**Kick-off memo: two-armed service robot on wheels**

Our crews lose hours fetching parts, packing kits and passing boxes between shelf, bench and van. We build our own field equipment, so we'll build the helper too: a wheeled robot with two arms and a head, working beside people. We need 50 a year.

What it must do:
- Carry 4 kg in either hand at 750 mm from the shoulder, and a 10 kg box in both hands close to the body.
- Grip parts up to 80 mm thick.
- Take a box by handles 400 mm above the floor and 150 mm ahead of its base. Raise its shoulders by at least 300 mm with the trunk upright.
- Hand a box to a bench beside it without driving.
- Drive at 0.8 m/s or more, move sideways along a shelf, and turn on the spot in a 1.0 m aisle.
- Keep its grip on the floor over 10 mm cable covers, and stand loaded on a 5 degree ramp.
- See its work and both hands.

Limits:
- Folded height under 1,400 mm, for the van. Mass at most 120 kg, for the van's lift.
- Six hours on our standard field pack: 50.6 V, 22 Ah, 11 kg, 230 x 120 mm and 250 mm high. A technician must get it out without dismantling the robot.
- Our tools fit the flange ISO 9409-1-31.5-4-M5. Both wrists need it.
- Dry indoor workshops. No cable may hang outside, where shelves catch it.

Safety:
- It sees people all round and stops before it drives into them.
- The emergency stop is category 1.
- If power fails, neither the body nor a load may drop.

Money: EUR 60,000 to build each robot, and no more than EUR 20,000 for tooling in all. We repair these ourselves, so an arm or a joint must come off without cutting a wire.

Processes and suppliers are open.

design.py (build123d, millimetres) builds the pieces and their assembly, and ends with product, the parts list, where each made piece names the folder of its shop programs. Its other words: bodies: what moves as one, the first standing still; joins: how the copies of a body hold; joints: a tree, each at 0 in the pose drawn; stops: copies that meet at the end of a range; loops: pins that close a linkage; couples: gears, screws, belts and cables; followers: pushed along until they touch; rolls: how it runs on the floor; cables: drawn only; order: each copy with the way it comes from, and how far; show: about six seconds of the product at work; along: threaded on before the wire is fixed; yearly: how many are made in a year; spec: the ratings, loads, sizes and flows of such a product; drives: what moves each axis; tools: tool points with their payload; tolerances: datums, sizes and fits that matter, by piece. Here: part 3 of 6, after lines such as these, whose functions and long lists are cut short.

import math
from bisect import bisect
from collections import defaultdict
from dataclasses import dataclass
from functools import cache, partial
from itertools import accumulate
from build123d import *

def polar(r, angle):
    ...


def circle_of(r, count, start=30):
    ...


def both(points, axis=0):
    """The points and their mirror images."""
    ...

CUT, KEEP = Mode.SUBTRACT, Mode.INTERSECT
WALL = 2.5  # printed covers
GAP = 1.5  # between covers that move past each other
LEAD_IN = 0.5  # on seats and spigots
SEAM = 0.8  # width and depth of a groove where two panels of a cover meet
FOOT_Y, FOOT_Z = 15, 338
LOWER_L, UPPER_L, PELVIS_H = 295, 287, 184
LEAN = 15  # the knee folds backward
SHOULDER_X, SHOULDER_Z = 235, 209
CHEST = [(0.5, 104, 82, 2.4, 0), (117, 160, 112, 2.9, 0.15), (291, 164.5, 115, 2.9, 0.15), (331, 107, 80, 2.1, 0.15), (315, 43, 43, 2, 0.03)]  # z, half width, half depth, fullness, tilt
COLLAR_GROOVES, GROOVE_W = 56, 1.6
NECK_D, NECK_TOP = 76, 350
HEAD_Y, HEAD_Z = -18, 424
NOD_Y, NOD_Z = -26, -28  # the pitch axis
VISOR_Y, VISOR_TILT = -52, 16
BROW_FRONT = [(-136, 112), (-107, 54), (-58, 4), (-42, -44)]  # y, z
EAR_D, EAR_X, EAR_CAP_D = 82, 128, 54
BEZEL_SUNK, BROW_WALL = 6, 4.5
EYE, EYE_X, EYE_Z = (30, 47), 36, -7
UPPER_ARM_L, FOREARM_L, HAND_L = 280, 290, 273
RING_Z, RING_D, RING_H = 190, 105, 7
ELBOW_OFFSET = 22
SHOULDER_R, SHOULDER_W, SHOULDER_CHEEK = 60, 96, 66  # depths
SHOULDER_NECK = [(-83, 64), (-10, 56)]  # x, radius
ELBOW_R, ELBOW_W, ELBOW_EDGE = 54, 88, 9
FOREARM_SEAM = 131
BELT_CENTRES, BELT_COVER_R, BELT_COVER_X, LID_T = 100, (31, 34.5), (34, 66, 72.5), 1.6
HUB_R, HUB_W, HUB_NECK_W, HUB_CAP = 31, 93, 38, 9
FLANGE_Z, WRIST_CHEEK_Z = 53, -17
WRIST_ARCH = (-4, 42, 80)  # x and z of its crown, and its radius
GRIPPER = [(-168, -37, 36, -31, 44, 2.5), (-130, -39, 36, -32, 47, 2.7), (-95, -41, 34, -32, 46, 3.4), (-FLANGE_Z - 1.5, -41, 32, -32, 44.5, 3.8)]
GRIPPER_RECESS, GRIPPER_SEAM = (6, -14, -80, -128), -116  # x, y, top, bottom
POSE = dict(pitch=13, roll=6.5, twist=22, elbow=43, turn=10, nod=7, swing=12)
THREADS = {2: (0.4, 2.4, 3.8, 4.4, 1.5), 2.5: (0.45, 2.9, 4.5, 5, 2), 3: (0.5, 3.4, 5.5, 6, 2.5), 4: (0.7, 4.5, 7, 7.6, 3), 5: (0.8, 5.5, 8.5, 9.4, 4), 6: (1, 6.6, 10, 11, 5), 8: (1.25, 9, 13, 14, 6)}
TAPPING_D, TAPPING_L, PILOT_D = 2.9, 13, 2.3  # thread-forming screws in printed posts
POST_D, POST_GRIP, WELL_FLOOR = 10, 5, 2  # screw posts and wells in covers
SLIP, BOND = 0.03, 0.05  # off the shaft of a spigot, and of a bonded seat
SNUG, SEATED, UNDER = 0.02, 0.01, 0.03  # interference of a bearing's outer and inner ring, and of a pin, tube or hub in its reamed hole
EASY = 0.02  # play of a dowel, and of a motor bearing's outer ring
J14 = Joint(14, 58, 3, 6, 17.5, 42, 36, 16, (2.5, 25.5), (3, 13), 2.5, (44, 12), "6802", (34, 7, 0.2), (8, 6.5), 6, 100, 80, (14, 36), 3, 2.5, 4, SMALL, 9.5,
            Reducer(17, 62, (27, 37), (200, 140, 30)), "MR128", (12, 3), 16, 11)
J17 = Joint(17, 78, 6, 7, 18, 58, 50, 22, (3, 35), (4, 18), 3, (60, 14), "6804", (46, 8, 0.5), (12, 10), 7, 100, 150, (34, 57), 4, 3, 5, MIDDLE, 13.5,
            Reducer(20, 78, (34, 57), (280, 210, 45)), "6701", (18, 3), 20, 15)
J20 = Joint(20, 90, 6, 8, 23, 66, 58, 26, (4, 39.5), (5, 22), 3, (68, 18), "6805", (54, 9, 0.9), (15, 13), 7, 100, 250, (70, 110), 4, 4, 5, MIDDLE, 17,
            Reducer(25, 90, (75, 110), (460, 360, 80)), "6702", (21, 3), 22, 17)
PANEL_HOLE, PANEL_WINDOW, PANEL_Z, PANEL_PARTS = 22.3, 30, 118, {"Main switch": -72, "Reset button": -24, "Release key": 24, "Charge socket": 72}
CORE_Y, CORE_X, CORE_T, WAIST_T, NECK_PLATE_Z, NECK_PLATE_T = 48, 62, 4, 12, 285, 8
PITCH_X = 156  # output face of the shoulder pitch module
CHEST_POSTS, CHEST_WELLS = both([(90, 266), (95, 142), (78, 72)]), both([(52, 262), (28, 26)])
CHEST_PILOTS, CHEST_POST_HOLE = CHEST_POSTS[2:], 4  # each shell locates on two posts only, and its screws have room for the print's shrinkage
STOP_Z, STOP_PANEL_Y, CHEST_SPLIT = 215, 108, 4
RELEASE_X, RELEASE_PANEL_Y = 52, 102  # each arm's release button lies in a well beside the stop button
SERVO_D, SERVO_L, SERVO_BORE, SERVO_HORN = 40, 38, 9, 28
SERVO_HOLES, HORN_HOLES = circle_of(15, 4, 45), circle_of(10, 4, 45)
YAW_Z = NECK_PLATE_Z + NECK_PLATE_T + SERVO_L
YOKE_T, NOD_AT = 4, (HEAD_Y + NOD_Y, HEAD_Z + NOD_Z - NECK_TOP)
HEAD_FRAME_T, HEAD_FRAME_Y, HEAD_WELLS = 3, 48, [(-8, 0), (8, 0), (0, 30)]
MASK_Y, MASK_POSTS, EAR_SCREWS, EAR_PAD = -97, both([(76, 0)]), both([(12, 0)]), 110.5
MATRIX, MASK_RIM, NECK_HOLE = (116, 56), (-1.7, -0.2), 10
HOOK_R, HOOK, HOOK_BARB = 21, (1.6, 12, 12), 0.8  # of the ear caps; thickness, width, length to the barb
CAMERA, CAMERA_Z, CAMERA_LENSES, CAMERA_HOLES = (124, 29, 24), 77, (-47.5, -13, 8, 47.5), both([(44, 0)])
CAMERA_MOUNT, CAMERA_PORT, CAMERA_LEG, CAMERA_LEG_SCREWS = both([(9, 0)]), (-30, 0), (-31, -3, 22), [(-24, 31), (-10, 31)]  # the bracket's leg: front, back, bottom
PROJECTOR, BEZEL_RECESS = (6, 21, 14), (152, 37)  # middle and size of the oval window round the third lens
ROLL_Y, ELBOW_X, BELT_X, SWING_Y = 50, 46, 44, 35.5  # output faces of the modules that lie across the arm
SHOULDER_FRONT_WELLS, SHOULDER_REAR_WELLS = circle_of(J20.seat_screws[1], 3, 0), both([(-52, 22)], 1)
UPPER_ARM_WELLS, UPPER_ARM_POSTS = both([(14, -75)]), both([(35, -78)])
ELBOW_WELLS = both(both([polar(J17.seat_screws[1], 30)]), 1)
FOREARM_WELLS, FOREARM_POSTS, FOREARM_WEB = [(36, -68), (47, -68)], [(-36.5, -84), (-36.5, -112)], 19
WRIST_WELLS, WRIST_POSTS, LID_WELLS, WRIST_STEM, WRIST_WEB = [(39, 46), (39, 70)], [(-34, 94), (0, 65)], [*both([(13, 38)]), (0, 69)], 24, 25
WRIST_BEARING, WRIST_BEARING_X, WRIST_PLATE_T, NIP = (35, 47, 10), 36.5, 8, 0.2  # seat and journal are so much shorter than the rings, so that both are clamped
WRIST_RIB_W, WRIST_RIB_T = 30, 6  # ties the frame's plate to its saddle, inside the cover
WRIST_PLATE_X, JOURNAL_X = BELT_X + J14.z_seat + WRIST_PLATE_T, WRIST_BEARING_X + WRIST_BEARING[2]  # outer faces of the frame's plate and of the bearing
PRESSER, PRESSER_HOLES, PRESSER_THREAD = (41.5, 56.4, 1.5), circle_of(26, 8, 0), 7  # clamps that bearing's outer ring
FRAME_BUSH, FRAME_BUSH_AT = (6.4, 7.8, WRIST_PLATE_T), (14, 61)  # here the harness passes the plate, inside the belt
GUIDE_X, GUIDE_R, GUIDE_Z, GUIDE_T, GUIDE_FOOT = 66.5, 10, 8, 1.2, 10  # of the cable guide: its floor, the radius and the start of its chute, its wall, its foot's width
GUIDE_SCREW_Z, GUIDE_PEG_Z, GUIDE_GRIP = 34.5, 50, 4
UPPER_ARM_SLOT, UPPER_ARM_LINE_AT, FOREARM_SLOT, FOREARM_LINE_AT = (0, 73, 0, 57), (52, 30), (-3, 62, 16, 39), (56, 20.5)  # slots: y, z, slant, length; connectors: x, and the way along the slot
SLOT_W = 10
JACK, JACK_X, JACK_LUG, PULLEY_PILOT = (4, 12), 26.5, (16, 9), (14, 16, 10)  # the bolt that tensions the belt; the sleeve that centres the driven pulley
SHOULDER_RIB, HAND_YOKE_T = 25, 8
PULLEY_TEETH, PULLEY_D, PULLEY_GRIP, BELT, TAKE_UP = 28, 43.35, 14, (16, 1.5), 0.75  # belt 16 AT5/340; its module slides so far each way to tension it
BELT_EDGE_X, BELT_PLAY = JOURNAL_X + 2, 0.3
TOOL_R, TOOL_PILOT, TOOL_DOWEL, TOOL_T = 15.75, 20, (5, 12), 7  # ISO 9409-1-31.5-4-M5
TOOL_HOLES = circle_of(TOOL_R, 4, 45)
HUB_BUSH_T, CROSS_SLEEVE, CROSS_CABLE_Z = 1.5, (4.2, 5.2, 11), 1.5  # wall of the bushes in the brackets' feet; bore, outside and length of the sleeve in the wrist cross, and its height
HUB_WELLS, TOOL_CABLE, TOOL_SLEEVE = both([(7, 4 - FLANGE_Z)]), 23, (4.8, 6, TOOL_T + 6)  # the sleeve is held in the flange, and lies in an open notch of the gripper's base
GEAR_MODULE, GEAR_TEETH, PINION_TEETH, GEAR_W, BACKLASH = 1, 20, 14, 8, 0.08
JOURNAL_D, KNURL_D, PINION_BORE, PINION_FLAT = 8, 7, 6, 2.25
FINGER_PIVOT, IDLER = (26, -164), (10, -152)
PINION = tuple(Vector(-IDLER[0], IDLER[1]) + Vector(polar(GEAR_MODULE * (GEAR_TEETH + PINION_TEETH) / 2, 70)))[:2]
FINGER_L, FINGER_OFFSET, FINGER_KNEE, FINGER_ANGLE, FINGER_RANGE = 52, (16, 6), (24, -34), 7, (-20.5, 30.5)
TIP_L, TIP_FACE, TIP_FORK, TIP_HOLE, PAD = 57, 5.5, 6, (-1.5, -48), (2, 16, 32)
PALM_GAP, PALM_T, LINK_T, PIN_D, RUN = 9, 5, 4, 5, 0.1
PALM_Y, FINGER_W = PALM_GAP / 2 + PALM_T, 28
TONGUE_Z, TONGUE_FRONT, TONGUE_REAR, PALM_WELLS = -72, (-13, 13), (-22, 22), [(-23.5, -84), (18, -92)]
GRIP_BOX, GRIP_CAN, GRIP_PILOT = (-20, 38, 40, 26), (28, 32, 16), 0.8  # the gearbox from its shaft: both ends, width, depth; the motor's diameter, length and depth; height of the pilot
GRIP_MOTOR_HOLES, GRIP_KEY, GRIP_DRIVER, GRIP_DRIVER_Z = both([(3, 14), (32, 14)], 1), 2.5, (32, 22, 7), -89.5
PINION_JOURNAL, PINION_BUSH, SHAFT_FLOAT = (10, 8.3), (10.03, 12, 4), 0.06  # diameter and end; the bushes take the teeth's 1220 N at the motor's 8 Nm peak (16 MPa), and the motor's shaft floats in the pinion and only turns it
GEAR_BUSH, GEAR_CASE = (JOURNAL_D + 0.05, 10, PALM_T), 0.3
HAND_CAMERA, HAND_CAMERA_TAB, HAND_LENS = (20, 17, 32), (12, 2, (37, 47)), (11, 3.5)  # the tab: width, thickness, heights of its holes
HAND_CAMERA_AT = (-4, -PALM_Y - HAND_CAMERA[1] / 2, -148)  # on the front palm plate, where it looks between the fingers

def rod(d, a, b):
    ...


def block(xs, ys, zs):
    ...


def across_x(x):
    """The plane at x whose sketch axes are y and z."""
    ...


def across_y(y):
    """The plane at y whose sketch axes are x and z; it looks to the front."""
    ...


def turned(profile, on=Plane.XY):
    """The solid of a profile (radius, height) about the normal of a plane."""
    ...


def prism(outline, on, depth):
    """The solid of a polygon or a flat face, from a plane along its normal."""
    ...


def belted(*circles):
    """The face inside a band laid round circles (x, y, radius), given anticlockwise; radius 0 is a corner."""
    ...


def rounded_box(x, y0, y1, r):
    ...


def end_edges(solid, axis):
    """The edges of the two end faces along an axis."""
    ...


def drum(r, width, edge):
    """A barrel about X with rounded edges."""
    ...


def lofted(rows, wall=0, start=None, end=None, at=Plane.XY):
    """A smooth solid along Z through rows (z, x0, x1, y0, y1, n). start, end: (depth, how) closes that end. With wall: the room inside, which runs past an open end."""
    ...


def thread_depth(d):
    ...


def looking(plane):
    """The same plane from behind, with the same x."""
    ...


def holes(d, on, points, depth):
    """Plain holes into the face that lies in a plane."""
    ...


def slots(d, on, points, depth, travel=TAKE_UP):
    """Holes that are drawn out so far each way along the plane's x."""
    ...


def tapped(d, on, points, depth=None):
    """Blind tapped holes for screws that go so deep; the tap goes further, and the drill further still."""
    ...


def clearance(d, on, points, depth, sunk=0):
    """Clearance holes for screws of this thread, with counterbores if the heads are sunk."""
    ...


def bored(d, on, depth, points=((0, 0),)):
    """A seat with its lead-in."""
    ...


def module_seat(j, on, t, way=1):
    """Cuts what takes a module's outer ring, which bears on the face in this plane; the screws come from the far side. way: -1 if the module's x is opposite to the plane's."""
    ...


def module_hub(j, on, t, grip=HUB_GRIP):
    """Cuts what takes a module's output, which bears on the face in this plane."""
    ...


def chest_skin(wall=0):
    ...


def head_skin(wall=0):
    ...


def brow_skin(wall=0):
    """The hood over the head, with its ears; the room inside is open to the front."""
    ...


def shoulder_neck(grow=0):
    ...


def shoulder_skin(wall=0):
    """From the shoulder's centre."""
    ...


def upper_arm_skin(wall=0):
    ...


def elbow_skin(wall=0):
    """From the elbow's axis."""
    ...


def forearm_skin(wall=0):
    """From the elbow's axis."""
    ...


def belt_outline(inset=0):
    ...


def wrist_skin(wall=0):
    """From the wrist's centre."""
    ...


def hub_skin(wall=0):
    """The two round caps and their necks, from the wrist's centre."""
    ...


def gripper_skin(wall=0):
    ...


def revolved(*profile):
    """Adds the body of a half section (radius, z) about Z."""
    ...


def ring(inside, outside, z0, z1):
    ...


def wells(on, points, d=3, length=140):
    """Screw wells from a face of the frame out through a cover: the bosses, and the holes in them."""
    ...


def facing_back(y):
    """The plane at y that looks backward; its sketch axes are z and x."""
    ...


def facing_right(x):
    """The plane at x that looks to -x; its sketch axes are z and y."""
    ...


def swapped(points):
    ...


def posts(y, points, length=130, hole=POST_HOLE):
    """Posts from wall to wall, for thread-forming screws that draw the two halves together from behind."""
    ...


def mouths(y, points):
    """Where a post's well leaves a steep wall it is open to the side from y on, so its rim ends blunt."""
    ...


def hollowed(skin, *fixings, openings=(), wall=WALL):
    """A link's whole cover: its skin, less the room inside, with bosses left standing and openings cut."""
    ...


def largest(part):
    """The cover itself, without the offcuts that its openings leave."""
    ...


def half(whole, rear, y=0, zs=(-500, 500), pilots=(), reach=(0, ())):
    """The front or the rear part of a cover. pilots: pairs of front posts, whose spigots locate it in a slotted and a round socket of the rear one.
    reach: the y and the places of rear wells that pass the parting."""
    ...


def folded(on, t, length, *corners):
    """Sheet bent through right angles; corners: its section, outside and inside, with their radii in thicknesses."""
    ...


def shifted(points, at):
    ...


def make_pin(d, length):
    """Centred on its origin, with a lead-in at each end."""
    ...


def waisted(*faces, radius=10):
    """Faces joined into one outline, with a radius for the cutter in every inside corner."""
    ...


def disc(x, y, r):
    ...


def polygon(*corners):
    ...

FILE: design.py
@cache
def chest_cover():
    pads = [(0, STOP_PANEL_Y, 22), *((x, RELEASE_PANEL_Y, 16) for x in (RELEASE_X, -RELEASE_X))]  # x, y and radius of the buttons' wells
    stop = ([rod(2 * r + 6, (x, y - 3, STOP_Z), (x, 130, STOP_Z)) for x, y, r in pads],
            [turned([(0, -9), (PANEL_HOLE / 2, -9), (PANEL_HOLE / 2, 0), (r, 0), (r, 30), (0, 30)], Plane((x, y, STOP_Z), z_dir=(0, 1, 0))) for x, y, r in pads])
    shoulders = [rod(2 * (SHOULDER_NECK[0][1] + GAP), (s * 125, 0, SHOULDER_Z), (s * 200, 0, SHOULDER_Z)) for s in (1, -1)]
    neck = rod(NECK_D + 6, (0, 0, 300), (0, 0, 330))
    grooves = []
    for k in range(COLLAR_GROOVES):
        angle = 360 * (k + 0.5) / COLLAR_GROOVES
        c, s = polar(1, angle)
        reach = 1 / math.hypot(c / CHEST[3][1], s / CHEST[3][2]) - 7
        if not 0 < s * NECK_D / 2 < CHEST_SPLIT:  # there the seam takes the groove's place
            grooves.append(Rot(0, 0, angle) * block((NECK_D / 2 + 10, reach), (-GROOVE_W / 2, GROOVE_W / 2), (304, 350)))
    vents = [prism(Pos(0, z) * belted((-34, 0, 2), (34, 0, 2)), across_y(140), 75) for z in range(48, 105, 9)]
    return hollowed(chest_skin, posts(CHEST_SPLIT, CHEST_POSTS, hole=CHEST_POST_HOLE), wells(facing_back(CORE_Y + CORE_T), swapped(CHEST_WELLS)), stop, openings=[shoulders, neck, grooves, vents])


def make_chest_shell(rear, tier):
    """The seams follow the two creases: tier 0 lies under the lower one, and tier 2, the collar, over the upper one."""
    with BuildPart() as shell:
        add(half(chest_cover(), rear, CHEST_SPLIT, pilots=CHEST_PILOTS))
        for k, (z, _, _, _, tilt) in enumerate(CHEST[1:3]):
            if k in (tier - 1, tier):
                split(bisect_by=Plane((0, 0, z - 1.5), (1, 0, 0), (0, -tilt, 1)), keep=Keep.TOP if k < tier else Keep.BOTTOM)
    return largest(shell.part)


# ---------------------------------------------------------------- Head


def make_servo_case():
    """Its output face is z = 0."""
    with BuildPart() as case:
        revolved((SERVO_BORE / 2, -SERVO_L), (SERVO_D / 2, -SERVO_L), (SERVO_D / 2, -2), (SERVO_HORN / 2 + 0.1, -2), (SERVO_HORN / 2 + 0.1, -10), (SERVO_BORE / 2, -10))
        holes(3, looking(Plane.XY.offset(-SERVO_L)), SERVO_HOLES, thread_depth(3))
    return case.part


def make_servo_horn():
    with BuildPart() as horn:
        ring(SERVO_BORE, SERVO_HORN, -9.9, 0)
        holes(3, Plane.XY, HORN_HOLES, 9)
    return horn.part


def make_neck_post():
    """A cup over the yaw servo; its top is z = 0."""
    r, seat, low = NECK_D / 2, YAW_Z - NECK_TOP, NECK_PLATE_Z + NECK_PLATE_T + 7 - NECK_TOP
    with BuildPart() as post:
        revolved((5, 0), (r - 9, 0), (r, -8), (r, low + 0.5), (r - 0.5, low), (r - 3, low), (r - 3, seat - 1.5), (SERVO_HORN / 2 + 0.05, seat - 1.5), (SERVO_HORN / 2 + 0.05, seat), (5, seat))
        clearance(3, Plane.XY, HORN_HOLES, -seat)
    return post.part


def bracket(plan, t, sides, round_to=0):
    """An angle from the solid. plan: the foot's outline on z = 0; sides: (x0, x1, outline) of the upright; up to round_to this keeps within the foot's outline."""
    for x0, x1, outline in sides:
        add(prism(outline, across_x(x0), x1 - x0))
    add(block((-99, 99), (-99, 99), (-1, max(round_to, t))) - prism(plan, Plane.XY.offset(-1), 300), mode=CUT)
    add(prism(plan, Plane.XY, t) & block((-99, sides[0][0]), (-99, 99), (0, t)))


def stem(half_width, z0, z1, y=0):
    return polygon((y - half_width, z0), (y + half_width, z0), (y + half_width, z1), (y - half_width, z1))


def make_neck_yoke():
    """Its upright lies at +x, and is fitted turned half round, to -x."""
    x, (y, z) = SERVO_L / 2, NOD_AT
    with BuildPart() as yoke:
        bracket(belted((0, 0, 16), (x + YOKE_T, -16, 0), (x + YOKE_T, 16, 0)), YOKE_T, [(x, x + YOKE_T, belted((-16, 0, 0), (16, 0, 0), (-y, z, SERVO_D / 2)))])
        holes(NECK_HOLE, Plane.XY.offset(YOKE_T), [(0, 0)], YOKE_T)
        clearance(3, Plane.XY.offset(YOKE_T), HORN_HOLES, YOKE_T)
        holes(NECK_HOLE, across_x(x + YOKE_T), [(-y, z)], YOKE_T)
        clearance(3, across_x(x + YOKE_T), shifted(SERVO_HOLES, (-y, z)), YOKE_T)
    return yoke.part


def make_head_frame():
    x, t, y = SERVO_L / 2, HEAD_FRAME_T, HEAD_FRAME_Y
    with BuildPart() as frame:
        add(folded(Plane.XY.offset(-80), t, 130, (x + t, -50), (x + t, y, 2), (-16, y), (-16, y - t), (x, y - t, 1), (x, -50)))
        add(prism(waisted(belted((NOD_Y, NOD_Z, 18), (y - 16, -10, 0), (y - 16, 40, 0), (CAMERA_LEG[0] + 4, 36, 4)), stem(12, -10, 40, y - 8), radius=4), across_x(-20), 60), mode=KEEP)
        holes(NECK_HOLE, across_x(x + t), [(NOD_Y, NOD_Z)], t)
        clearance(3, across_x(x + t), shifted(HORN_HOLES, (NOD_Y, NOD_Z)), t)
        holes(3, across_y(y - t), HEAD_WELLS, t)  # tapped
        holes(4, across_x(x + t), CAMERA_LEG_SCREWS, t)  # tapped
    return frame.part


VISOR_PLANE = Plane((0, VISOR_Y, 0), (1, 0, 0), (0, *polar(1, -VISOR_TILT)))  # looks backward
MASK_SEAT = VISOR_Y + 6
NECK_SLOT_Z = -40


def make_head_shell():
    pads = [rod(14, (s * 94, y, z), (s * EAR_PAD, y, z)) for s in (1, -1) for y, z in EAR_SCREWS]
    pilots = [rod(PILOT_D, (s * 97, y, z), (s * 112, y, z)) for s in (1, -1) for y, z in EAR_SCREWS]
    bosses, bores = posts(MASK_SEAT, MASK_POSTS, 140)
    slot = prism(rounded_box(NECK_D / 2 + 2, -120, NECK_SLOT_Z, 20), across_y(100), 180)  # an arch along y, so the wall ends blunt behind the neck
    x = SERVO_L / 2 + HEAD_FRAME_T
    leg = block((x - 1, x + HEAD_FRAME_T + 1), (CAMERA_LEG[0] - 1, CAMERA_LEG[1] + 1), (45, 70))
    access = [rod(THREADS[4][3], (x, y, z), (120, y, z)) for y, z in CAMERA_LEG_SCREWS]  # under the hood
    with BuildPart() as shell:
        add(hollowed(head_skin, wells(facing_back(HEAD_FRAME_Y), swapped(HEAD_WELLS)), ([b & block((-99, 99), (MASK_SEAT, 99), (-99, 99)) for b in bosses], bores), openings=[slot, leg, access, rod(16, (0, -30, 40), (0, -30, 70))]))
        add(pads)
        add(pilots, mode=CUT)
        split(bisect_by=VISOR_PLANE, keep=Keep.TOP)
    return largest(shell.part)


def make_visor():
    with BuildPart() as visor:
        add(head_skin())
        add(head_skin(WALL), mode=CUT)
        split(bisect_by=VISOR_PLANE.offset(MASK_RIM[0]), keep=Keep.BOTTOM)
    return visor.part


def make_face_mask():
    """Black behind the visor, but for the two eyes; the visor is bonded on its rim."""
    _, bores = posts(MASK_SEAT, MASK_POSTS, 5)
    with BuildPart() as room:
        add(head_skin(WALL + 2.3))
        add(block((-120, 120), (MASK_Y + 2, 99), (-99, 99)), mode=KEEP)
    with BuildPart() as mask:
        add(head_skin(WALL + 0.5))
        add(block((-120, 120), (MASK_Y, 99), (-99, 99)), mode=KEEP)
        split(bisect_by=VISOR_PLANE.offset(MASK_RIM[0]), keep=Keep.BOTTOM)
        add(head_skin() & prism(disc(0, 0, 150), VISOR_PLANE.offset(MASK_RIM[0]), MASK_RIM[1] - MASK_RIM[0]))
        add(room.part, mode=CUT)
        add([rod(POST_D, (x, MASK_Y + 6, z), (x, MASK_SEAT, z)) for x, z in MASK_POSTS])
        add([block((x - 3, x + 3), (MASK_Y + 1, MASK_Y + 12), (z - 3, z + 3)) for x, z in MASK_POSTS])
        add(bores, mode=CUT)
        with BuildSketch(across_y(MASK_Y + 3)):
            with Locations(*both([(EYE_X, EYE_Z)])):
                Ellipse(EYE[0] / 2, EYE[1] / 2)
        extrude(amount=5, mode=CUT)
    return mask.part


def make_eye_matrix():
    """Its lit face is y = 0."""
    with BuildPart() as matrix:
        add(block((-MATRIX[0] / 2, MATRIX[0] / 2), (0, 4), (-MATRIX[1] / 2, MATRIX[1] / 2)))
        add(block((-20, 20), (4, 10), (-6, 6)))
    return matrix.part


def bezel_plane():
    """At the middle of the camera, looking out."""
    (y0, z0), (y1, z1) = BROW_FRONT[:2]
    return Plane((0, y0 + (y1 - y0) * (CAMERA_Z - z0) / (z1 - z0) + BEZEL_SUNK, CAMERA_Z), (1, 0, 0), (0, z1 - z0, y0 - y1))


def camera_back():
    """Looks backward."""
    return looking(bezel_plane().offset(-CAMERA[2] - 2))


def make_camera_bracket():
    """Carries the camera on the head's frame, clear of all covers: a tab behind the camera, and a leg down through the shell."""
    x, t, (front, back, bottom), seat = SERVO_L / 2 + HEAD_FRAME_T, HEAD_FRAME_T, CAMERA_LEG, camera_back()
    tab = [tuple(seat.from_local_coords((0, v, w)))[1:] for v, w in ((-8, 14), (-8, -1), (12, -1), (12, 14))]
    side = polygon(*tab, (front, 72), (front, bottom), (back, bottom), (back, 78), (front, tab[0][1]))
    with BuildPart() as part:
        add(folded(Plane(seat.origin + seat.y_dir * 130, seat.x_dir, -seat.y_dir), t, 150, (-17, 0), (x + t, 0, 2), (x + t, 130), (x, 130), (x, t, 1), (-17, t)))
        add(prism(side, across_x(-20), 60), mode=KEEP)
        clearance(3, seat.offset(t), CAMERA_MOUNT, t)
        clearance(4, across_x(x + t), CAMERA_LEG_SCREWS, t)
    return part.part


def ear_plane(side):
    return Plane((side * EAR_PAD, 0, 0), (0, side, 0), (side, 0, 0))


def over_head():
    """What the head needs of the hood, which comes down over it."""
    return [head_skin(-0.4), block((-EAR_PAD, EAR_PAD), (-150, 150), (-99, -4))]


def make_head_hood():
    with BuildPart() as hood:
        seats = [rod(EAR_CAP_D + 5, (s * (EAR_X - 5), 0, 0), (s * EAR_X, 0, 0)) for s in (1, -1)], [rod(EAR_CAP_D, (s * (EAR_X - 2), 0, 0), (s * (EAR_X + 1), 0, 0)) for s in (1, -1)]
        (_, w, length), x = HOOK, EAR_X - 2
        catches = [[block((s * (x - length - past), s * (x + past)), (-w / 2 - wide, w / 2 + wide), (k * (HOOK_R - inner), k * (HOOK_R + outer))) for s in (1, -1) for k in (1, -1)]
                   for past, wide, inner, outer in ((0, 2.5, 4.8, 2.5), (1, 0.5, 2.8, 0.1))]  # blocks and slots for the ear caps' hooks
        add(hollowed(brow_skin, seats, catches, *(wells(ear_plane(s), EAR_SCREWS, length=16) for s in (1, -1)), openings=over_head(), wall=BROW_WALL))
    return largest(hood.part)


def make_ear_cap():
    """Two hooks snap it over the hood's screws; their barbs let go when it is prised at the rim."""
    (t, w, length), r, barb = HOOK, HOOK_R, HOOK_BARB
    hook = prism([(r - t, 0), (r - t, -length - 3.5), (r - 0.4, -length - 3.5), (r + barb, -length - barb), (r, -length), (r, 0)], across_x(-w / 2), w)
    with BuildPart() as cap:
        revolved((0, 0), (EAR_CAP_D / 2 - 0.4, 0), (EAR_CAP_D / 2 - 0.4, 1.6), (EAR_CAP_D / 2 - 1.2, 2.4), (0, 2.4))
        add([hook, hook.mirror(Plane.XZ)])
    return cap.part


def camera_outline(grow):
    w, h, _ = CAMERA
    return belted(((h - w) / 2, 0, h / 2 + grow), ((w - h) / 2, 0, h / 2 + grow))


def make_bezel():
    on, depth = bezel_plane(), CAMERA[2] + 2
    front = [(y + BEZEL_SUNK, z) for y, z in BROW_FRONT[:3]]
    front[2] = tuple(Vector(front[2]) + (Vector(front[1]) - Vector(front[2])) * 0.2)[:2]
    with BuildPart() as bezel:
        add(prism([*front, *((y + t, z) for (y, z), t in zip(front[::-1], (10, 4, 3)))], across_x(-120), 240))
        add(prism(camera_outline(2.5), on.offset(-1), -depth - 1))
        add(brow_skin(BROW_WALL + 0.4), mode=KEEP)
        add(head_skin(-0.5), mode=CUT)
        add(prism(camera_outline(0.3), on, -depth), mode=CUT)
        add(Solid.make_loft([(on.offset(z).location * camera_outline(grow)).outer_wire() for z, grow in ((-1.8, 0.2), (0.2, 4.5))]), mode=CUT)
        clearance(3, on.offset(-depth), CAMERA_HOLES, 3)
        holes(14, on.offset(-depth), [CAMERA_PORT], 3)
        add(prism(Pos(4, -1) * rounded_box(23, -12, 12, 1), on.offset(-depth), -3), mode=CUT)  # the bracket bears on the camera itself
        (w, h), r = BEZEL_RECESS, BEZEL_RECESS[1] / 2
        add(prism(belted(((h - w) / 2, 0, r), ((w - h) / 2, 0, r)), on.offset(0.2), -0.2 - SEAM), mode=CUT)
    return largest(bezel.part)


def make_head_camera():
    """Its glass is z = 0."""
    with BuildPart() as camera:
        add(prism(camera_outline(0), Plane.XY, -CAMERA[2]))
        holes(12, Plane.XY, [(x, 0) for x in CAMERA_LENSES], 3)
        x, w, h = PROJECTOR
        add(prism(belted((x - (w - h) / 2, 0, h / 2), (x + (w - h) / 2, 0, h / 2)), Plane.XY, -0.6), mode=CUT)
        holes(3, looking(Plane.XY.offset(-CAMERA[2])), CAMERA_HOLES + CAMERA_MOUNT, thread_depth(3))
    return camera.part


def make_lens():
    with BuildPart() as lens:
        revolved((0, -3), (6, -3), (6, -0.2), (4.5, -0.2), (4.5, -1), (2.5, -1), (2.5, -1.8), (0, -1.8))
    return lens.part


# ---------------------------------------------------------------- Arm brackets
# Each is drawn with its foot on z = 0 and its upright at +x.

SHOULDER_H = SHOULDER_X - PITCH_X
UPPER_H = RING_Z - J17.nose
ELBOW_H = UPPER_ARM_L - RING_Z
FOREARM_H = FOREARM_SEAM - J14.nose
CUFF_H = FOREARM_L - FOREARM_SEAM
CROSS_H = J14.d / 2 + 5.5
DEEP_FOOT, CUFF_FOOT, CROSS_FOOT = 12, 6, 8  # of the shoulder's and the elbow's bracket, of the wrist's frame, and of its cross
TROUGH = (J17.d + 0.8, 14, 100)  # of the upper arm's bracket, round its module: bore, open side, height


def upright(x, y, z):
    """The plane of a bracket's upright that looks inward, at an axis."""
    return Plane((x, y, z), (0, 0, 1), (-1, 0, 0))


def slot_frame(y, z, slant, length):
    """At the lower end of a slot in an upright, with its z along the slot."""
    return Pos(0, y, z) * Rot(slant, 0, 0)


def cable_slot(slot):
    """Takes the harness and its connector."""
    add(slot_frame(*slot) * prism(belted((0, 0, SLOT_W / 2), (0, slot[3], SLOT_W / 2)), across_x(20), 50), mode=CUT)


def slot_wall(slot, x, along):
    """The place of the connector in a slot."""
    return Plane(slot_frame(*slot) * Plane((x, SLOT_W / 2, along), (0, 0, -1), (0, -1, 0)).location)


def make_shoulder_bracket():
    """A saddle under the roll module stiffens the upright against twist."""
    x0, x1, t, w = ROLL_Y + J20.z_seat, ROLL_Y - J20.nose, DEEP_FOOT, 36
    saddle = (stem(w, 0, 45) - disc(0, SHOULDER_H, J20.d / 2 + 1)).faces()[0]
    with BuildPart() as part:
        bracket(belted((0, 0, 31), (SHOULDER_RIB, -w, 0), (x1, -w, 0), (x1, w, 0), (SHOULDER_RIB, w, 0)), t, [(SHOULDER_RIB, x0, saddle), (x0, x1, waisted(stem(w, 0, SHOULDER_H), disc(0, SHOULDER_H, 46)))])
        module_hub(J20, looking(Plane.XY), t, t)
        module_seat(J20, upright(x0, 0, SHOULDER_H), J20.seat, -1)
        holes(3, across_x(x1), [(z, SHOULDER_H + x) for x, z in SHOULDER_FRONT_WELLS], J20.seat)  # tapped
        tapped(3, facing_right(SHOULDER_RIB), [(SHOULDER_H + x, z) for x, z in SHOULDER_REAR_WELLS])
    return part.part


def make_upper_arm_bracket():
    """A trough round the twist module, which thickens outward as the cover widens, and a cheek on the roll module's output."""
    (bore, open_side, step), x0, t, flare, hub = TROUGH, J17.d / 2 + 0.5, 13, 66, (0, UPPER_H, 42)
    root = step + 5
    cheek = belted((-27.2, root, 0), (27.2, root, 0), hub)
    with BuildPart() as part:
        add(prism(belted((0, 0, 40), (9, 0, 40)), Plane.XY, flare))
        add(prism(belted((0, 0, 40), (9, 0, 40), (47, -14, 6), (47, 14, 6), (9, 0, 40)), Plane.XY.offset(flare), root - flare))
        add([rod(bore, (0, 0, J17.seat), (0, 0, step)), block((-50, open_side), (-50, 50), (J17.seat, step)), block((-50, x0), (-50, 50), (step, root))], mode=CUT)
        add(prism(cheek, across_x(x0), ROLL_Y + 6 - x0))
        add(block((0, ROLL_Y), (-50, 50), (step + 21, 2 * UPPER_H)), mode=CUT)
        add(prism(belted((-19, step + 12, 0), (19, step + 12, 0), hub), across_x(ROLL_Y + 6), t - 6))
        module_seat(J17, Plane.XY.offset(J17.seat), J17.seat)
        module_hub(J20, upright(ROLL_Y, 0, UPPER_H), t)
        cable_slot(UPPER_ARM_SLOT)
        for outline in (stem(5, step, UPPER_H), belted((0, UPPER_H - 1, 14), (0, UPPER_H + 1, 14))):  # the cable's groove
            add(prism(outline, across_x(ROLL_Y + 7.5), t), mode=CUT)
        tapped(3, facing_right(x0), [(UPPER_H + z, x) for x, z in UPPER_ARM_WELLS])
    return part.part


def make_elbow_bracket():
    x0, x1, t = ELBOW_X + J17.z_seat, ELBOW_X - J17.nose, DEEP_FOOT
    with BuildPart() as part:
        side = waisted(polygon((-21, 0), (21, 0), (21, ELBOW_H), (-14, ELBOW_H), (-14, 50), (-21, 25)), disc(ELBOW_OFFSET, ELBOW_H, 40))
        bracket(belted((0, 0, 26), (x1, -21, 0), (x1, 21, 0)), t, [(22, x1, side)])
        add(block((0, x0), (-50, 70), (ELBOW_H - J17.d / 2 - 1, 2 * ELBOW_H)), mode=CUT)
        module_hub(J17, looking(Plane.XY), t, t)
        module_seat(J17, upright(x0, ELBOW_OFFSET, ELBOW_H), J17.seat, -1)
        holes(3, across_x(x1), shifted(ELBOW_WELLS, (ELBOW_OFFSET, ELBOW_H)), J17.seat)  # tapped
    return part.part


def make_forearm_bracket():
    x0, t, step, w = J14.reducer.d / 2 + 1, 11, 52, FOREARM_WEB
    cheek = belted((-ELBOW_OFFSET, FOREARM_H, 26), (-w, step + 16, 0), (-w, step, 0), (w, step, 0), (w, step + 16, 0))
    with BuildPart() as part:
        bracket(belted((0, 0, 29.5), (13.5, 0, 29.5)), J14.seat, [(x0, ELBOW_X, stem(w, 0, step + 16)), (ELBOW_X, ELBOW_X + t, waisted(cheek))], step)
        add(block((ELBOW_X + 7, 70), (-50, 50), (0, step + 6)), mode=CUT)
        module_seat(J14, Plane.XY.offset(J14.seat), J14.seat)
        module_hub(J17, upright(ELBOW_X, -ELBOW_OFFSET, FOREARM_H), t)
        cable_slot(FOREARM_SLOT)
        tapped(3, facing_back(w), [(FOREARM_H + z, x) for x, z in FOREARM_WELLS])
    return part.part


def make_wrist_frame():
    """A saddle and a rib carry the plate past the module's screws; a lug beyond the module takes the belt's jack bolt."""
    x0, t, belt_z, back = BELT_X + J14.z_seat, CUFF_FOOT, CUFF_H - BELT_CENTRES, 20
    x1, boss, (_, outside, width), lug_z = WRIST_PLATE_X, JOURNAL_X - NIP, WRIST_BEARING, belt_z + J14.reducer.d / 2 + 2
    plate = [stem(WRIST_WEB, belt_z, CUFF_H), disc(0, belt_z, 29.5), disc(0, CUFF_H, PRESSER[1] / 2)]
    saddle = (stem(WRIST_STEM, 0, belt_z - 23) - disc(0, belt_z - TAKE_UP, J14.reducer.d / 2 + 0.3)).faces()[0]
    with BuildPart() as part:
        bracket(belted((0, 0, 19), (14, 0, 28.5)), t, [(back, x0, saddle), (x0, x0 + 2.5, waisted(stem(WRIST_STEM, 0, belt_z), *plate)),
                                                       (x0 + 2.5, x0 + WRIST_RIB_T, waisted(stem(WRIST_RIB_W / 2, 0, belt_z), *plate)), (x0 + WRIST_RIB_T, x1, waisted(*plate))], 29)
        add(block((back, x0), (-JACK_LUG[0] / 2, JACK_LUG[0] / 2), (lug_z, lug_z + JACK_LUG[1])))
        holes(JACK[0], Plane.XY.offset(lug_z + JACK_LUG[1]), [(JACK_X, 0)], JACK_LUG[1])  # tapped
        module_hub(J14, looking(Plane.XY), t, t)
        screw, outer_face = J14.seat_screws[0], looking(upright(x1, 0, belt_z))
        slots(J14.pilot, outer_face, [(0, 0)], WRIST_PLATE_T)
        slots(THREADS[screw][1], outer_face, J14.seat_holes, WRIST_PLATE_T)
        slots(THREADS[screw][3], outer_face, J14.seat_holes, WRIST_PLATE_T - J14.seat + screw + 0.2)
        slots(J14.dowel + 0.2, outer_face, [(-J14.seat_screws[1], 0)], WRIST_PLATE_T)
        add(rod(PRESSER[1], (x1, 0, CUFF_H), (boss, 0, CUFF_H)))
        bored(outside - SEATED, Plane((boss, 0, CUFF_H), z_dir=(1, 0, 0)), width - NIP)
        tapped(2, across_x(boss), shifted(PRESSER_HOLES, (0, CUFF_H)), PRESSER_THREAD)
        holes(outside - 4, across_x(x1), [(0, CUFF_H)], WRIST_PLATE_T)
        holes(3, across_x(x1), [(y, CUFF_H - z) for y, z in (*LID_WELLS, (0, GUIDE_SCREW_Z))], WRIST_PLATE_T)  # tapped
        clearance(3, across_x(x1), [(0, CUFF_H - GUIDE_PEG_Z)], WRIST_PLATE_T)
        holes(FRAME_BUSH[1], across_x(x1), both([(FRAME_BUSH_AT[0], CUFF_H - FRAME_BUSH_AT[1])]), WRIST_PLATE_T)  # one for each arm
        tapped(3, across_y(-WRIST_WEB), [(x, CUFF_H - z) for x, z in WRIST_WELLS])
        tapped(3, facing_back(WRIST_WEB), [(CUFF_H - z, x) for x, z in WRIST_WELLS])
    return part.part


def make_presser():
    with BuildPart() as presser:
        ring(*PRESSER[:2], 0, PRESSER[2])
        clearance(2, Plane.XY.offset(PRESSER[2]), PRESSER_HOLES, PRESSER[2])
    return presser.part


def make_wrist_cross():
    """Under its foot is the journal of the pitch axis; the foot is hollowed to a saddle under the swing module."""
    x0, x1, (bore, _, width) = SWING_Y + J14.z_seat, SWING_Y - J14.nose, WRIST_BEARING
    r, shoulder, end = (bore + SEATED) / 2, CROSS_H - WRIST_BEARING_X, CROSS_H - WRIST_BEARING_X - width + NIP
    with BuildPart() as part:
        bracket(belted((0, 0, 20), (x1, -20, 0), (x1, 20, 0)), CROSS_FOOT, [(x0, x1, waisted(stem(20, 0, CROSS_H), disc(0, CROSS_H, 29.5)))])
        add(rod(J14.reducer.d + 0.8, (-30, 0, CROSS_H), (x0, 0, CROSS_H)), mode=CUT)
        revolved((0, 0), (bore / 2 + 2, 0), (bore / 2 + 2, shoulder), (r, shoulder), (r, end + LEAD_IN), (r - LEAD_IN, end), (0, end))
        module_seat(J14, upright(x0, 0, CROSS_H), J14.seat, -1)
        holes(PULLEY_PILOT[1] - UNDER, Plane.XY.offset(CROSS_FOOT), [(0, 0)], CROSS_FOOT - end)
        tapped(3, looking(Plane.XY.offset(end)), J14.output_holes)
        holes(CROSS_SLEEVE[1], facing_right(-20), [(CROSS_CABLE_Z, 0)], 14)  # the cable's way to the rear
    return part.part


def make_hand_yoke():
    x0, x1, rear, w, top = SWING_Y, SWING_Y + HAND_YOKE_T, -SWING_Y - 6, 15.5, Plane.XY.offset(TOOL_T)
    bosses = [(*p, 6.2) for p in TOOL_HOLES]  # the foot's flat sides pass the belt's cover
    with BuildPart() as part:
        bracket(belted(*bosses[:2], (rear, 12, 0), (rear, -12, 0), *bosses[2:], (x1, -w, 0), (x1, w, 0)), TOOL_T, [(x0, x1, waisted(stem(w, 0, FLANGE_Z), disc(0, FLANGE_Z, 20)))])
        module_hub(J14, upright(x0, 0, FLANGE_Z), x1 - x0)
        add(prism(belted((0, TOOL_T + 7, 2.2), (0, FLANGE_Z, 2.2)), across_x(x0), x1 - x0), mode=CUT)  # the cable's way down
        holes(TOOL_SLEEVE[1], top, [(TOOL_CABLE, 0)], TOOL_T)
        bored(TOOL_PILOT, looking(Plane.XY), TOOL_T)
        holes(5, top, TOOL_HOLES, TOOL_T)  # tapped
        holes(TOOL_DOWEL[0] + EASY, top, [(-TOOL_R, 0)], TOOL_T)
        tapped(3, facing_right(rear), [(FLANGE_Z + z, x) for x, z in HUB_WELLS], 6)
    return part.part

def make_pulley(flanged):
    """On its hub's face. The motor's has flanges and a dowel hole; the wrist's has none, so that it slides into the belt."""
    r, hub, bore, edge = PULLEY_D / 2, WRIST_BEARING[0] / 2 + 1.5, (PULLEY_PILOT[1] + EASY) / 2, BELT_EDGE_X - (BELT_X if flanged else JOURNAL_X)
    z0, z1 = edge - BELT_PLAY * flanged, edge + BELT[0] + BELT_PLAY
    rim = [(hub, z0 - 1), (r + 2, z0 - 1), (r + 2, z0), (r, z0), (r, z1), (r + 2, z1), (r + 2, z1 + 1)] if flanged else [(hub, z0), (r, z0), (r, z1)]
    length = rim[-1][1]
    with BuildPart() as pulley:
        revolved((bore, 0), (hub, 0), *rim, (bore, length))
        add([rod(3, (*p, z0), (*p, z1)) for p in circle_of(r + 0.3, PULLEY_TEETH, 180 / PULLEY_TEETH)], mode=CUT)
        clearance(3, Plane.XY.offset(length), J14.output_holes, length, length - PULLEY_GRIP)
        if flanged:
            holes(J14.dowel + EASY, looking(Plane.XY), [(J14.output_screws[1], 0)], J14.output_dowel)
    return pulley.part


def make_cable_guide():
    """Stands on the wrist's frame, inside the belt. Its trough keeps the harness off the turning pulley, and leads it round three diameters into the pulley's bore."""
    x0, x1, t, foot, w, h = WRIST_PLATE_X, GUIDE_X, GUIDE_T, GUIDE_FOOT / 2, J14.harness / 2 + 0.3, J14.harness
    section = [(-w - t, -t), (w + t, -t), (w + t, h), (w, h), (w, 0), (-w, 0), (-w, h), (-w - t, h)]
    with BuildPart() as guide:
        with BuildSketch(Plane((x1, 0, GUIDE_Z), (0, -1, 0), (0, 0, 1))) as trough:
            Polygon(*section, align=None)
        extrude(trough.sketch, GUIDE_SCREW_Z - foot - GUIDE_Z)
        revolve(trough.sketch, Axis((x1 - GUIDE_R, 0, GUIDE_Z), (0, 1, 0)), 90)
        add([block((x0, x1), (-foot, foot), (GUIDE_SCREW_Z - foot, GUIDE_SCREW_Z + foot)), block((x0, x0 + 3), (-foot, foot), (GUIDE_SCREW_Z, GUIDE_PEG_Z + 3))])
        add(rod(THREADS[3][1] - 0.2, (x0, 0, GUIDE_PEG_Z), (x0 - 4, 0, GUIDE_PEG_Z)))
        clearance(3, across_x(x1), [(0, GUIDE_SCREW_Z)], x1 - x0, x1 - x0 - GUIDE_GRIP)
    return guide.part


def make_belt():
    r, (width, back) = PULLEY_D / 2, BELT
    with BuildPart() as belt:
        with BuildSketch():
            add(belted((0, 0, r + back), (BELT_CENTRES, 0, r + back)))
            add(belted((0, 0, r), (BELT_CENTRES, 0, r)), mode=CUT)
        extrude(amount=width)
    return belt.part


# ---------------------------------------------------------------- Arm covers

ROLL_RANGE, ELBOW_RANGE = (-15, 150), (0, 135)


@cache
def shoulder_cover():
    front = wells(across_y(J20.nose - ROLL_Y), SHOULDER_FRONT_WELLS, length=8)
    rear = wells(facing_back(-SHOULDER_RIB), swapped(SHOULDER_REAR_WELLS))
    return hollowed(shoulder_skin, front, rear, openings=[rod(J20.flange + 3, (0, 0, 0), (0, -60, 0))])


def make_shoulder_cover(rear):
    return half(shoulder_cover(), rear, reach=(-SHOULDER_RIB, SHOULDER_REAR_WELLS))


UPPER_ARM_FACE = -J17.d / 2 - 0.5
UPPER_ARM_LIP = -41  # the cover's outer wall ends blunt under the shoulder's drum
UPPER_ARM_MOUTH, WRIST_MOUTH = 46, 27


@cache
def upper_arm_cover():
    y = SHOULDER_W / 2 + GAP
    neck = shoulder_neck(GAP) - [rod(2 * SHOULDER_R + 4, (0, s * y, 0), (0, s * 90, 0)) for s in (1, -1)]
    swept = [rod(2 * (SHOULDER_R + GAP) + 0.4, (0, -y, 0), (0, y, 0)), *(Rot(0, a, 0) * neck for a in ROLL_RANGE)]
    return hollowed(upper_arm_skin, posts(0, UPPER_ARM_POSTS), wells(facing_back(UPPER_ARM_FACE), swapped(UPPER_ARM_WELLS)), openings=[*swept, block((0, 70), (-y, y), (UPPER_ARM_LIP, 0)), mouths(UPPER_ARM_MOUTH, UPPER_ARM_POSTS)])


def make_upper_arm_cover(rear):
    return half(upper_arm_cover(), rear, pilots=UPPER_ARM_POSTS, reach=(UPPER_ARM_FACE, UPPER_ARM_WELLS))


@cache
def elbow_cover():
    return hollowed(elbow_skin, wells(across_x(ELBOW_X - J17.nose), ELBOW_WELLS, length=8), openings=[rod(J17.flange + 3, (0, 0, 0), (60, 0, 0))])


def make_elbow_cover(rear):
    return half(elbow_cover(), rear)


@cache
def forearm_cover():
    x, folded_neck = ELBOW_W / 2 + GAP, [Vector(polar(32, ELBOW_RANGE[1] - 180)) + Vector(polar(s, ELBOW_RANGE[1] + 90)) for s in (0, 150)]
    slot = prism([*((p.X, p.Y) for p in folded_neck), (-130, 99), (99, 99), (99, -18), (30, -18)], across_x(-x), 2 * x)
    slot = slot.fillet(ELBOW_EDGE, [end_edges(slot, Axis.X).sort_by_distance((s * x, *tuple((folded_neck[0] + folded_neck[1]) / 2)[:2]))[0] for s in (1, -1)])
    fixings = posts(ELBOW_OFFSET, FOREARM_POSTS), wells(facing_back(ELBOW_OFFSET + FOREARM_WEB), swapped(FOREARM_WELLS))
    return hollowed(forearm_skin, *fixings, openings=[slot, drum(ELBOW_R + GAP, 2 * x - 0.4, ELBOW_EDGE + 1)])


def make_forearm_cover(rear):
    return half(forearm_cover(), rear, ELBOW_OFFSET, pilots=FOREARM_POSTS)


@cache
def wrist_cover():
    hub = Solid.make_sphere(math.hypot(HUB_R + GAP, HUB_W / 2 + 3.8), Plane.YZ) & block((-HUB_R - 2, BELT_COVER_X[0] + 0.5), (-99, 99), (-99, 99))
    x, z, r = WRIST_ARCH
    arch = rod(2 * r, (x, -60, z - r), (x, 60, z - r))
    necks = [arch & block((-60, BELT_COVER_X[0] + 0.5), (s * (HUB_W / 2 - HUB_CAP - 4), s * 60), (-60, 60)) for s in (1, -1)]  # the caps swing in here, and the wall ends blunt over them
    return hollowed(wrist_skin, posts(0, WRIST_POSTS), wells(facing_back(WRIST_WEB), swapped(WRIST_WELLS)), openings=[hub, necks, block((-60, 0), (-60, 60), (-60, WRIST_CHEEK_Z)), mouths(WRIST_MOUTH, WRIST_POSTS[:1])])


def make_wrist_cover(rear):
    return half(wrist_cover(), rear, pilots=WRIST_POSTS)


def make_belt_lid():
    _, x0, x1 = BELT_COVER_X
    bosses, bores = wells(across_x(WRIST_PLATE_X), LID_WELLS, length=x1 - WRIST_PLATE_X + 1)
    with BuildPart() as lid:
        add(prism(belt_outline(), across_x(x0), x1 - x0))
        fillet(lid.faces().sort_by(Axis.X)[-1].edges(), 2)
        add(prism(belt_outline(WALL), across_x(x0), x1 - x0 - LID_T), mode=CUT)
        add([b & block((0, x1 - 1), (-99, 99), (0, 99)) for b in bosses])
        add(bores, mode=CUT)
    return lid.part


def make_hub_cap(rear):
    y = SWING_Y + 6
    fixing = wells(facing_back(y), swapped(HUB_WELLS), length=9) if rear else ([block((-12, 12), (-SWING_Y - HAND_YOKE_T, -60), (-44, -22))], [])
    with BuildPart() as cap:
        add(half(hollowed(hub_skin, fixing), rear, (HUB_W / 2 - HUB_CAP) * (1 if rear else -1)))
        add(block((-60, 60), (-60, 60), (-FLANGE_Z, 60)), mode=KEEP)
    return cap.part


def make_light_ring():
    with BuildPart() as light:
        r = RING_D / 2
        revolved((r - WALL, 0), (r, 0), (r + 0.3, -RING_H / 2), (r, -RING_H), (r - WALL, -RING_H))
    return light.part


# ---------------------------------------------------------------- Gripper


def make_gripper_base():
    """Its face on the tool flange is z = 0."""
    r, low = (TOOL_PILOT - SLIP) / 2, TONGUE_Z + FLANGE_Z
    with BuildPart() as base:
        revolved((0, 3), (r - LEAD_IN, 3), (r, 3 - LEAD_IN), (r, 0), (27.5, 0), (27.5, -6), (0, -6))
        add(block((-26, 26), (-PALM_GAP / 2, PALM_GAP / 2), (-6, low - 6)))
        clearance(5, Plane.XY, TOOL_HOLES, 6)
        add([prism(belted((0, y, TOOL_SLEEVE[1] / 2 + 0.2), (0, 2 * y, TOOL_SLEEVE[1] / 2 + 0.2)), Plane.XY, -6) for y in (TOOL_CABLE, -TOOL_CABLE)], mode=CUT)
        holes(TOOL_DOWEL[0] - UNDER, Plane.XY, both([(0, TOOL_R)], 1), 6)  # one for each hand
        holes(4, across_y(-PALM_GAP / 2), [(x, low) for x in TONGUE_FRONT + TONGUE_REAR], PALM_GAP)  # tapped
    return base.part


def knuckle(side=1):
    return side * (FINGER_PIVOT[0] + FINGER_OFFSET[0]), FINGER_PIVOT[1] + FINGER_OFFSET[1]


GRIP_MOTOR_SCREWS = [(PINION[0] + v, PINION[1] + u) for u, v in GRIP_MOTOR_HOLES]
HAND_CAMERA_HOLES = [(HAND_CAMERA_AT[0], HAND_CAMERA_AT[2] + z) for z in HAND_CAMERA_TAB[2]]


def make_palm_plate():
    """Front and rear are alike; y = 0 is its middle."""
    (x, z), face = FINGER_PIVOT, across_y(-PALM_T / 2)
    outline = waisted(polygon(*both([(27, -66)]), (-28, z + 6), (28, z + 6)), belted((*knuckle(-1), 6.5), (-x, z, 10), (x, z, 10), (*knuckle(), 6.5), (0, z + 6, 22)), radius=6)
    with BuildPart() as plate:
        add(prism(outline, across_y(PALM_T / 2), PALM_T))
        holes(GEAR_BUSH[1], face, both([FINGER_PIVOT, IDLER]), PALM_T)
        holes(PINION_BUSH[1], face, [PINION], PALM_T)
        holes(PIN_D - UNDER, face, [knuckle(), knuckle(-1)], PALM_T)
        clearance(4, face, [(u, TONGUE_Z) for u in TONGUE_FRONT + TONGUE_REAR], PALM_T)
        clearance(3, face, GRIP_MOTOR_SCREWS, PALM_T)
        holes(3, face, PALM_WELLS + HAND_CAMERA_HOLES, PALM_T)  # tapped
    return plate.part


def d_section(d, flat):
    return disc(0, 0, d / 2).intersect(polygon((-d, -d), (flat, -d), (flat, d), (-d, d))).faces()[0]


def gear_outline(teeth, blank):
    """Involute, pressure angle 20, with a tooth along x; blank: before it is hobbed."""
    pitch, step = GEAR_MODULE * teeth / 2, 360 / teeth
    base, root, tip = pitch * math.cos(math.radians(20)), pitch - 1.25 * GEAR_MODULE, pitch + GEAR_MODULE
    involute = lambda r: math.degrees(math.tan(a := math.acos(base / r)) - a)
    half_tooth = step / 4 - math.degrees(BACKLASH / 2 / pitch) + involute(pitch)
    flank = [(r, half_tooth - involute(r)) for r in (base, base + 0.2, pitch, (pitch + tip) / 2, tip)]
    with BuildSketch() as outline:
        with BuildLine():
            for at in (k * step for k in range(teeth)):
                rise, fall = ([polar(r, at + s * a) for r, a in flank] for s in (-1, 1))
                Line(polar(root, at - half_tooth), rise[0])
                Spline(*rise)
                Line(rise[-1], fall[-1])
                Spline(*fall)
                Polyline(fall[0], polar(root, at + half_tooth), polar(root, at + step - half_tooth))
        make_face()
    return disc(0, 0, tip) if blank else outline.sketch.face()


def make_gear(finger, blank=False):
    """In one piece with its journals. A finger's gear has knurled ends, on which the two inner links are pressed. The blank has stock on its journals for the grinder."""
    r, end, c = JOURNAL_D / 2 + 0.05 * blank, FINGER_W / 2 if finger else PALM_Y - 0.5, 0.4
    half_shaft = [(r, end - LINK_T), (KNURL_D / 2, end - LINK_T), (KNURL_D / 2, end - c), (KNURL_D / 2 - c, end)] if finger else [(r, end - c), (r - c, end)]
    with BuildPart() as gear:
        add(prism(gear_outline(GEAR_TEETH, blank), Plane.XY.offset(-GEAR_W / 2), GEAR_W))
        revolved((0, -end), *((u, -z) for u, z in half_shaft[::-1]), *half_shaft, (0, end))
    return gear.part


def make_pinion(blank=False):
    """In one piece with its two journals; the flat in its bore looks along x. The blank has stock on them for the grinder."""
    r, end, c = PINION_JOURNAL[0] / 2 + 0.05 * blank, PINION_JOURNAL[1], 0.4
    with BuildPart() as pinion:
        add(prism(gear_outline(PINION_TEETH, blank), Plane.XY.offset(-GEAR_W / 2), GEAR_W))
        revolved((0, -end), (r - c, -end), (r, c - end), (r, end - c), (r - c, end), (0, end))
        add(prism(disc(0, 0, PINION_FLAT) if blank else d_section(PINION_BORE, PINION_FLAT), Plane.XY.offset(-end), 2 * end), mode=CUT)
    return pinion.part


def make_inner_link():
    """From its pivot down; y = 0 is its middle."""
    with BuildPart() as link:
        with BuildSketch(across_y(LINK_T / 2)):
            SlotArc(Edge.make_three_point_arc((0, 0), (5, -FINGER_L / 2), (0, -FINGER_L)), 12)
        extrude(amount=LINK_T)
        holes(KNURL_D - UNDER, across_y(-LINK_T / 2), [(0, 0)], LINK_T)
        holes(PIN_D - UNDER, across_y(-LINK_T / 2), [(0, -FINGER_L)], LINK_T)
    return link.part


def make_outer_link():
    face = across_y(-GEAR_W / 2)
    with BuildPart() as link:
        add(prism(waisted(belted((0, 0, 6), (*FINGER_KNEE, 7)), belted((*FINGER_KNEE, 7), (0, -FINGER_L, 5)), radius=7), across_y(GEAR_W / 2), GEAR_W))
        holes(PIN_D + RUN, face, [(0, 0), (0, -FINGER_L)], GEAR_W)
        holes(4.5, face, [FINGER_KNEE, (FINGER_KNEE[0] / 2, FINGER_KNEE[1] / 2)], GEAR_W)
    return link.part


def make_fingertip():
    """From its inner pivot; the pad's face looks to -x."""
    x, z = FINGER_OFFSET
    with BuildPart() as tip:
        add(prism(belted((0, 0, TIP_FACE), (2.5 - TIP_FACE, 2.5 - TIP_L, 2.5), (x + 1, -14, 3), (x, z, 5.5)), across_y(PALM_Y), 2 * PALM_Y))
        add(block((-20, 40), (-PALM_GAP / 2, PALM_GAP / 2), (-TIP_FORK, 20)), mode=CUT)
        holes(PIN_D + RUN, across_y(-PALM_Y), [(0, 0)], 2 * PALM_Y)
        holes(PIN_D - UNDER, across_y(-PALM_Y), [FINGER_OFFSET], 2 * PALM_Y)
        clearance(2.5, across_y(-PALM_Y), [TIP_HOLE], 2 * PALM_Y)
    return tip.part


def make_finger_pad():
    t, w, length = PAD
    with BuildPart() as pad:
        add(prism(Pos(0, 3 - TIP_L + length / 2) * rounded_box(w / 2, -length / 2, length / 2, 3), across_x(-TIP_FACE), -t))
    return pad.part


def make_grip_motor():
    """Its face is z = 0, and its motor lies along x. The worm's free end has a socket for a hex key."""
    (x0, x1, width, depth), (d, length, z) = GRIP_BOX, GRIP_CAN
    with BuildPart() as motor:
        add(prism(Pos((x0 + x1) / 2, 0) * rounded_box((x1 - x0) / 2, -width / 2, width / 2, 4), Plane.XY, -depth))
        add([rod(d, (x1, 0, -z), (x1 + length, 0, -z)), rod(PINION_BUSH[1] - SLIP, (0, 0, 0), (0, 0, GRIP_PILOT))])
        holes(PINION_BORE + RUN, Plane.XY.offset(GRIP_PILOT), [(0, 0)], 10 + GRIP_PILOT)
        holes(3, Plane.XY, GRIP_MOTOR_HOLES, 9)
        with BuildSketch(across_x(x0)), Locations((0, -z)):
            RegularPolygon(GRIP_KEY / 2, 6, major_radius=False)
        extrude(amount=4, mode=CUT)
    return motor.part


def make_grip_motor_shaft():
    with BuildPart() as shaft:
        add(make_pin(PINION_BORE - SHAFT_FLOAT, 27))
        add(block((PINION_FLAT - SHAFT_FLOAT / 2, 9), (-9, 9), (-3, 20)), mode=CUT)
    return shaft.part


def make_grip_driver():
    with BuildPart() as driver:
        Box(*GRIP_DRIVER, align=(Align.CENTER, Align.CENTER, Align.MIN))
        fillet(driver.edges().filter_by(Axis.Z), 2)
    return driver.part


def make_hand_camera():
    """It looks down; its back, at +y, runs on upward as a tab."""
    (w, d, h), (tab_w, tab_t, heights) = HAND_CAMERA, HAND_CAMERA_TAB
    with BuildPart() as camera:
        Box(w, d, h)
        fillet(camera.edges().filter_by(Axis.Z), 4)
        add([rod(HAND_LENS[0], (0, 0, 0), (0, 0, -h / 2 - HAND_LENS[1])), block((-tab_w / 2, tab_w / 2), (d / 2 - tab_t, d / 2), (0, heights[-1] + 5))])
        clearance(3, across_y(d / 2 - tab_t), [(0, z) for z in heights], tab_t)
    return camera.part


@cache
def gripper_cover():
    fixings = wells(across_y(-PALM_Y), PALM_WELLS), wells(facing_back(PALM_Y), swapped(PALM_WELLS))
    y, (u, v, _), r = PALM_Y + LINK_T + 2, HAND_CAMERA_AT, HAND_LENS[0] / 2 + 1
    lens = prism(belted((u, v, r), (u, -PALM_Y, r)), Plane.XY.offset(GRIPPER[0][0] - 1), WALL + 2)
    seam = block((-60, 0), (-60, 60), (GRIPPER_SEAM, GRIPPER_SEAM + SEAM)) - lofted(GRIPPER, SEAM)
    key = rod(6, *((PINION[0], PALM_Y + GRIP_CAN[2], GRIPPER[0][0] + z) for z in (-1, 2 * WALL)))  # to the worm, which opens the fingers without power
    return hollowed(gripper_skin, *fixings, openings=[block((-70, 70), (-y, y), (-200, -141)), lens, key, seam])


def make_gripper_cover(rear):
    return half(gripper_cover(), rear)



FOOT = Pos(0, FOOT_Y, FOOT_Z)
LOWER = FOOT * Rot(-LEAN, 0, 0)
UPPER = LOWER * Pos(0, 0, LOWER_L) * Rot(2 * LEAN, 0, 0)
HIP = UPPER * Pos(0, 0, UPPER_L) * Rot(-LEAN, 0, 0)
TORSO = HIP * Pos(0, 0, PELVIS_H)
FACE = TORSO * Pos(0, HEAD_Y, HEAD_Z)
SHOULDER = TORSO * Pos(SHOULDER_X, 0, SHOULDER_Z) * Rot(POSE["pitch"], 0, 0)
ARM = SHOULDER * Rot(0, -POSE["roll"], 0)
ELBOW = ARM * Rot(0, 0, -POSE["twist"]) * Pos(0, -ELBOW_OFFSET, -UPPER_ARM_L)
FORE = ELBOW * Rot(-POSE["elbow"], 0, 0)
CUFF = FORE * Pos(0, ELBOW_OFFSET, -FOREARM_L) * Rot(0, 0, POSE["turn"])
CROSS = CUFF * Rot(POSE["nod"], 0, 0)
HAND = CROSS * Rot(0, POSE["swing"], 0)


def mirrored(place):
    """Where the right side has what the left side has at this place; the piece is flipped about its own XZ plane."""
    plane = Plane(place)
    return Plane(*((-v.X, v.Y, v.Z) for v in (plane.origin, plane.x_dir, plane.z_dir))).location


# ---------------------------------------------------------------- Pieces and their places

PIECES, MAKERS, PLACES, BODIES = {}, {}, defaultdict(list), defaultdict(list)
HINGES, DRIVES, COUPLES, FOLLOWERS, JOINS, LOOPS, STOPS, CABLES, TOOLS, ORDER = ([] for _ in range(10))
ALU, HARD_ALU, SHEET_ALU, STEEL = "aluminium 6061-T6", "aluminium 7075-T6", "aluminium 5052-H32", "mild steel S235"
UP, DOWN, LEFT, RIGHT, BACK, FRONT = (0, 0, 1), (0, 0, -1), (1, 0, 0), (-1, 0, 0), (0, 1, 0), (0, -1, 0)
WHITE, GREY, BLACK, CYAN = "#e9edf2 paint", "#59616a paint", "#17191c paint", "#2fe3f2 plastic"
CLEAR_ANODISED, BLACK_ANODISED = "aluminium", "#1c1e21 anodised aluminium"


def made(name, make, material, finish, **more):
    MAKERS[name], PIECES[name] = make, {"folder": name.lower().replace(" ", "_"), "material": material, "finish": finish, **more}


def bought(name, make, sold_as, grams=None, finish="steel", material="steel", **more):
    MAKERS[name], PIECES[name] = make, {"bought": sold_as, **({"grams": grams, "finish": finish, "material": material} if grams else {}), **more}


def female(d, on, points, depth):
    """The tapped holes of a bought unit."""
    return [{"male": False, "d": d, "pitch": THREADS[d][0], "from": list(on.from_local_coords(p)), "to": list(on.from_local_coords((*p, -depth)))} for p in points]


def copies(piece):
    shape = MAKERS[piece]()
    return [place * shape for place in PLACES[piece]]
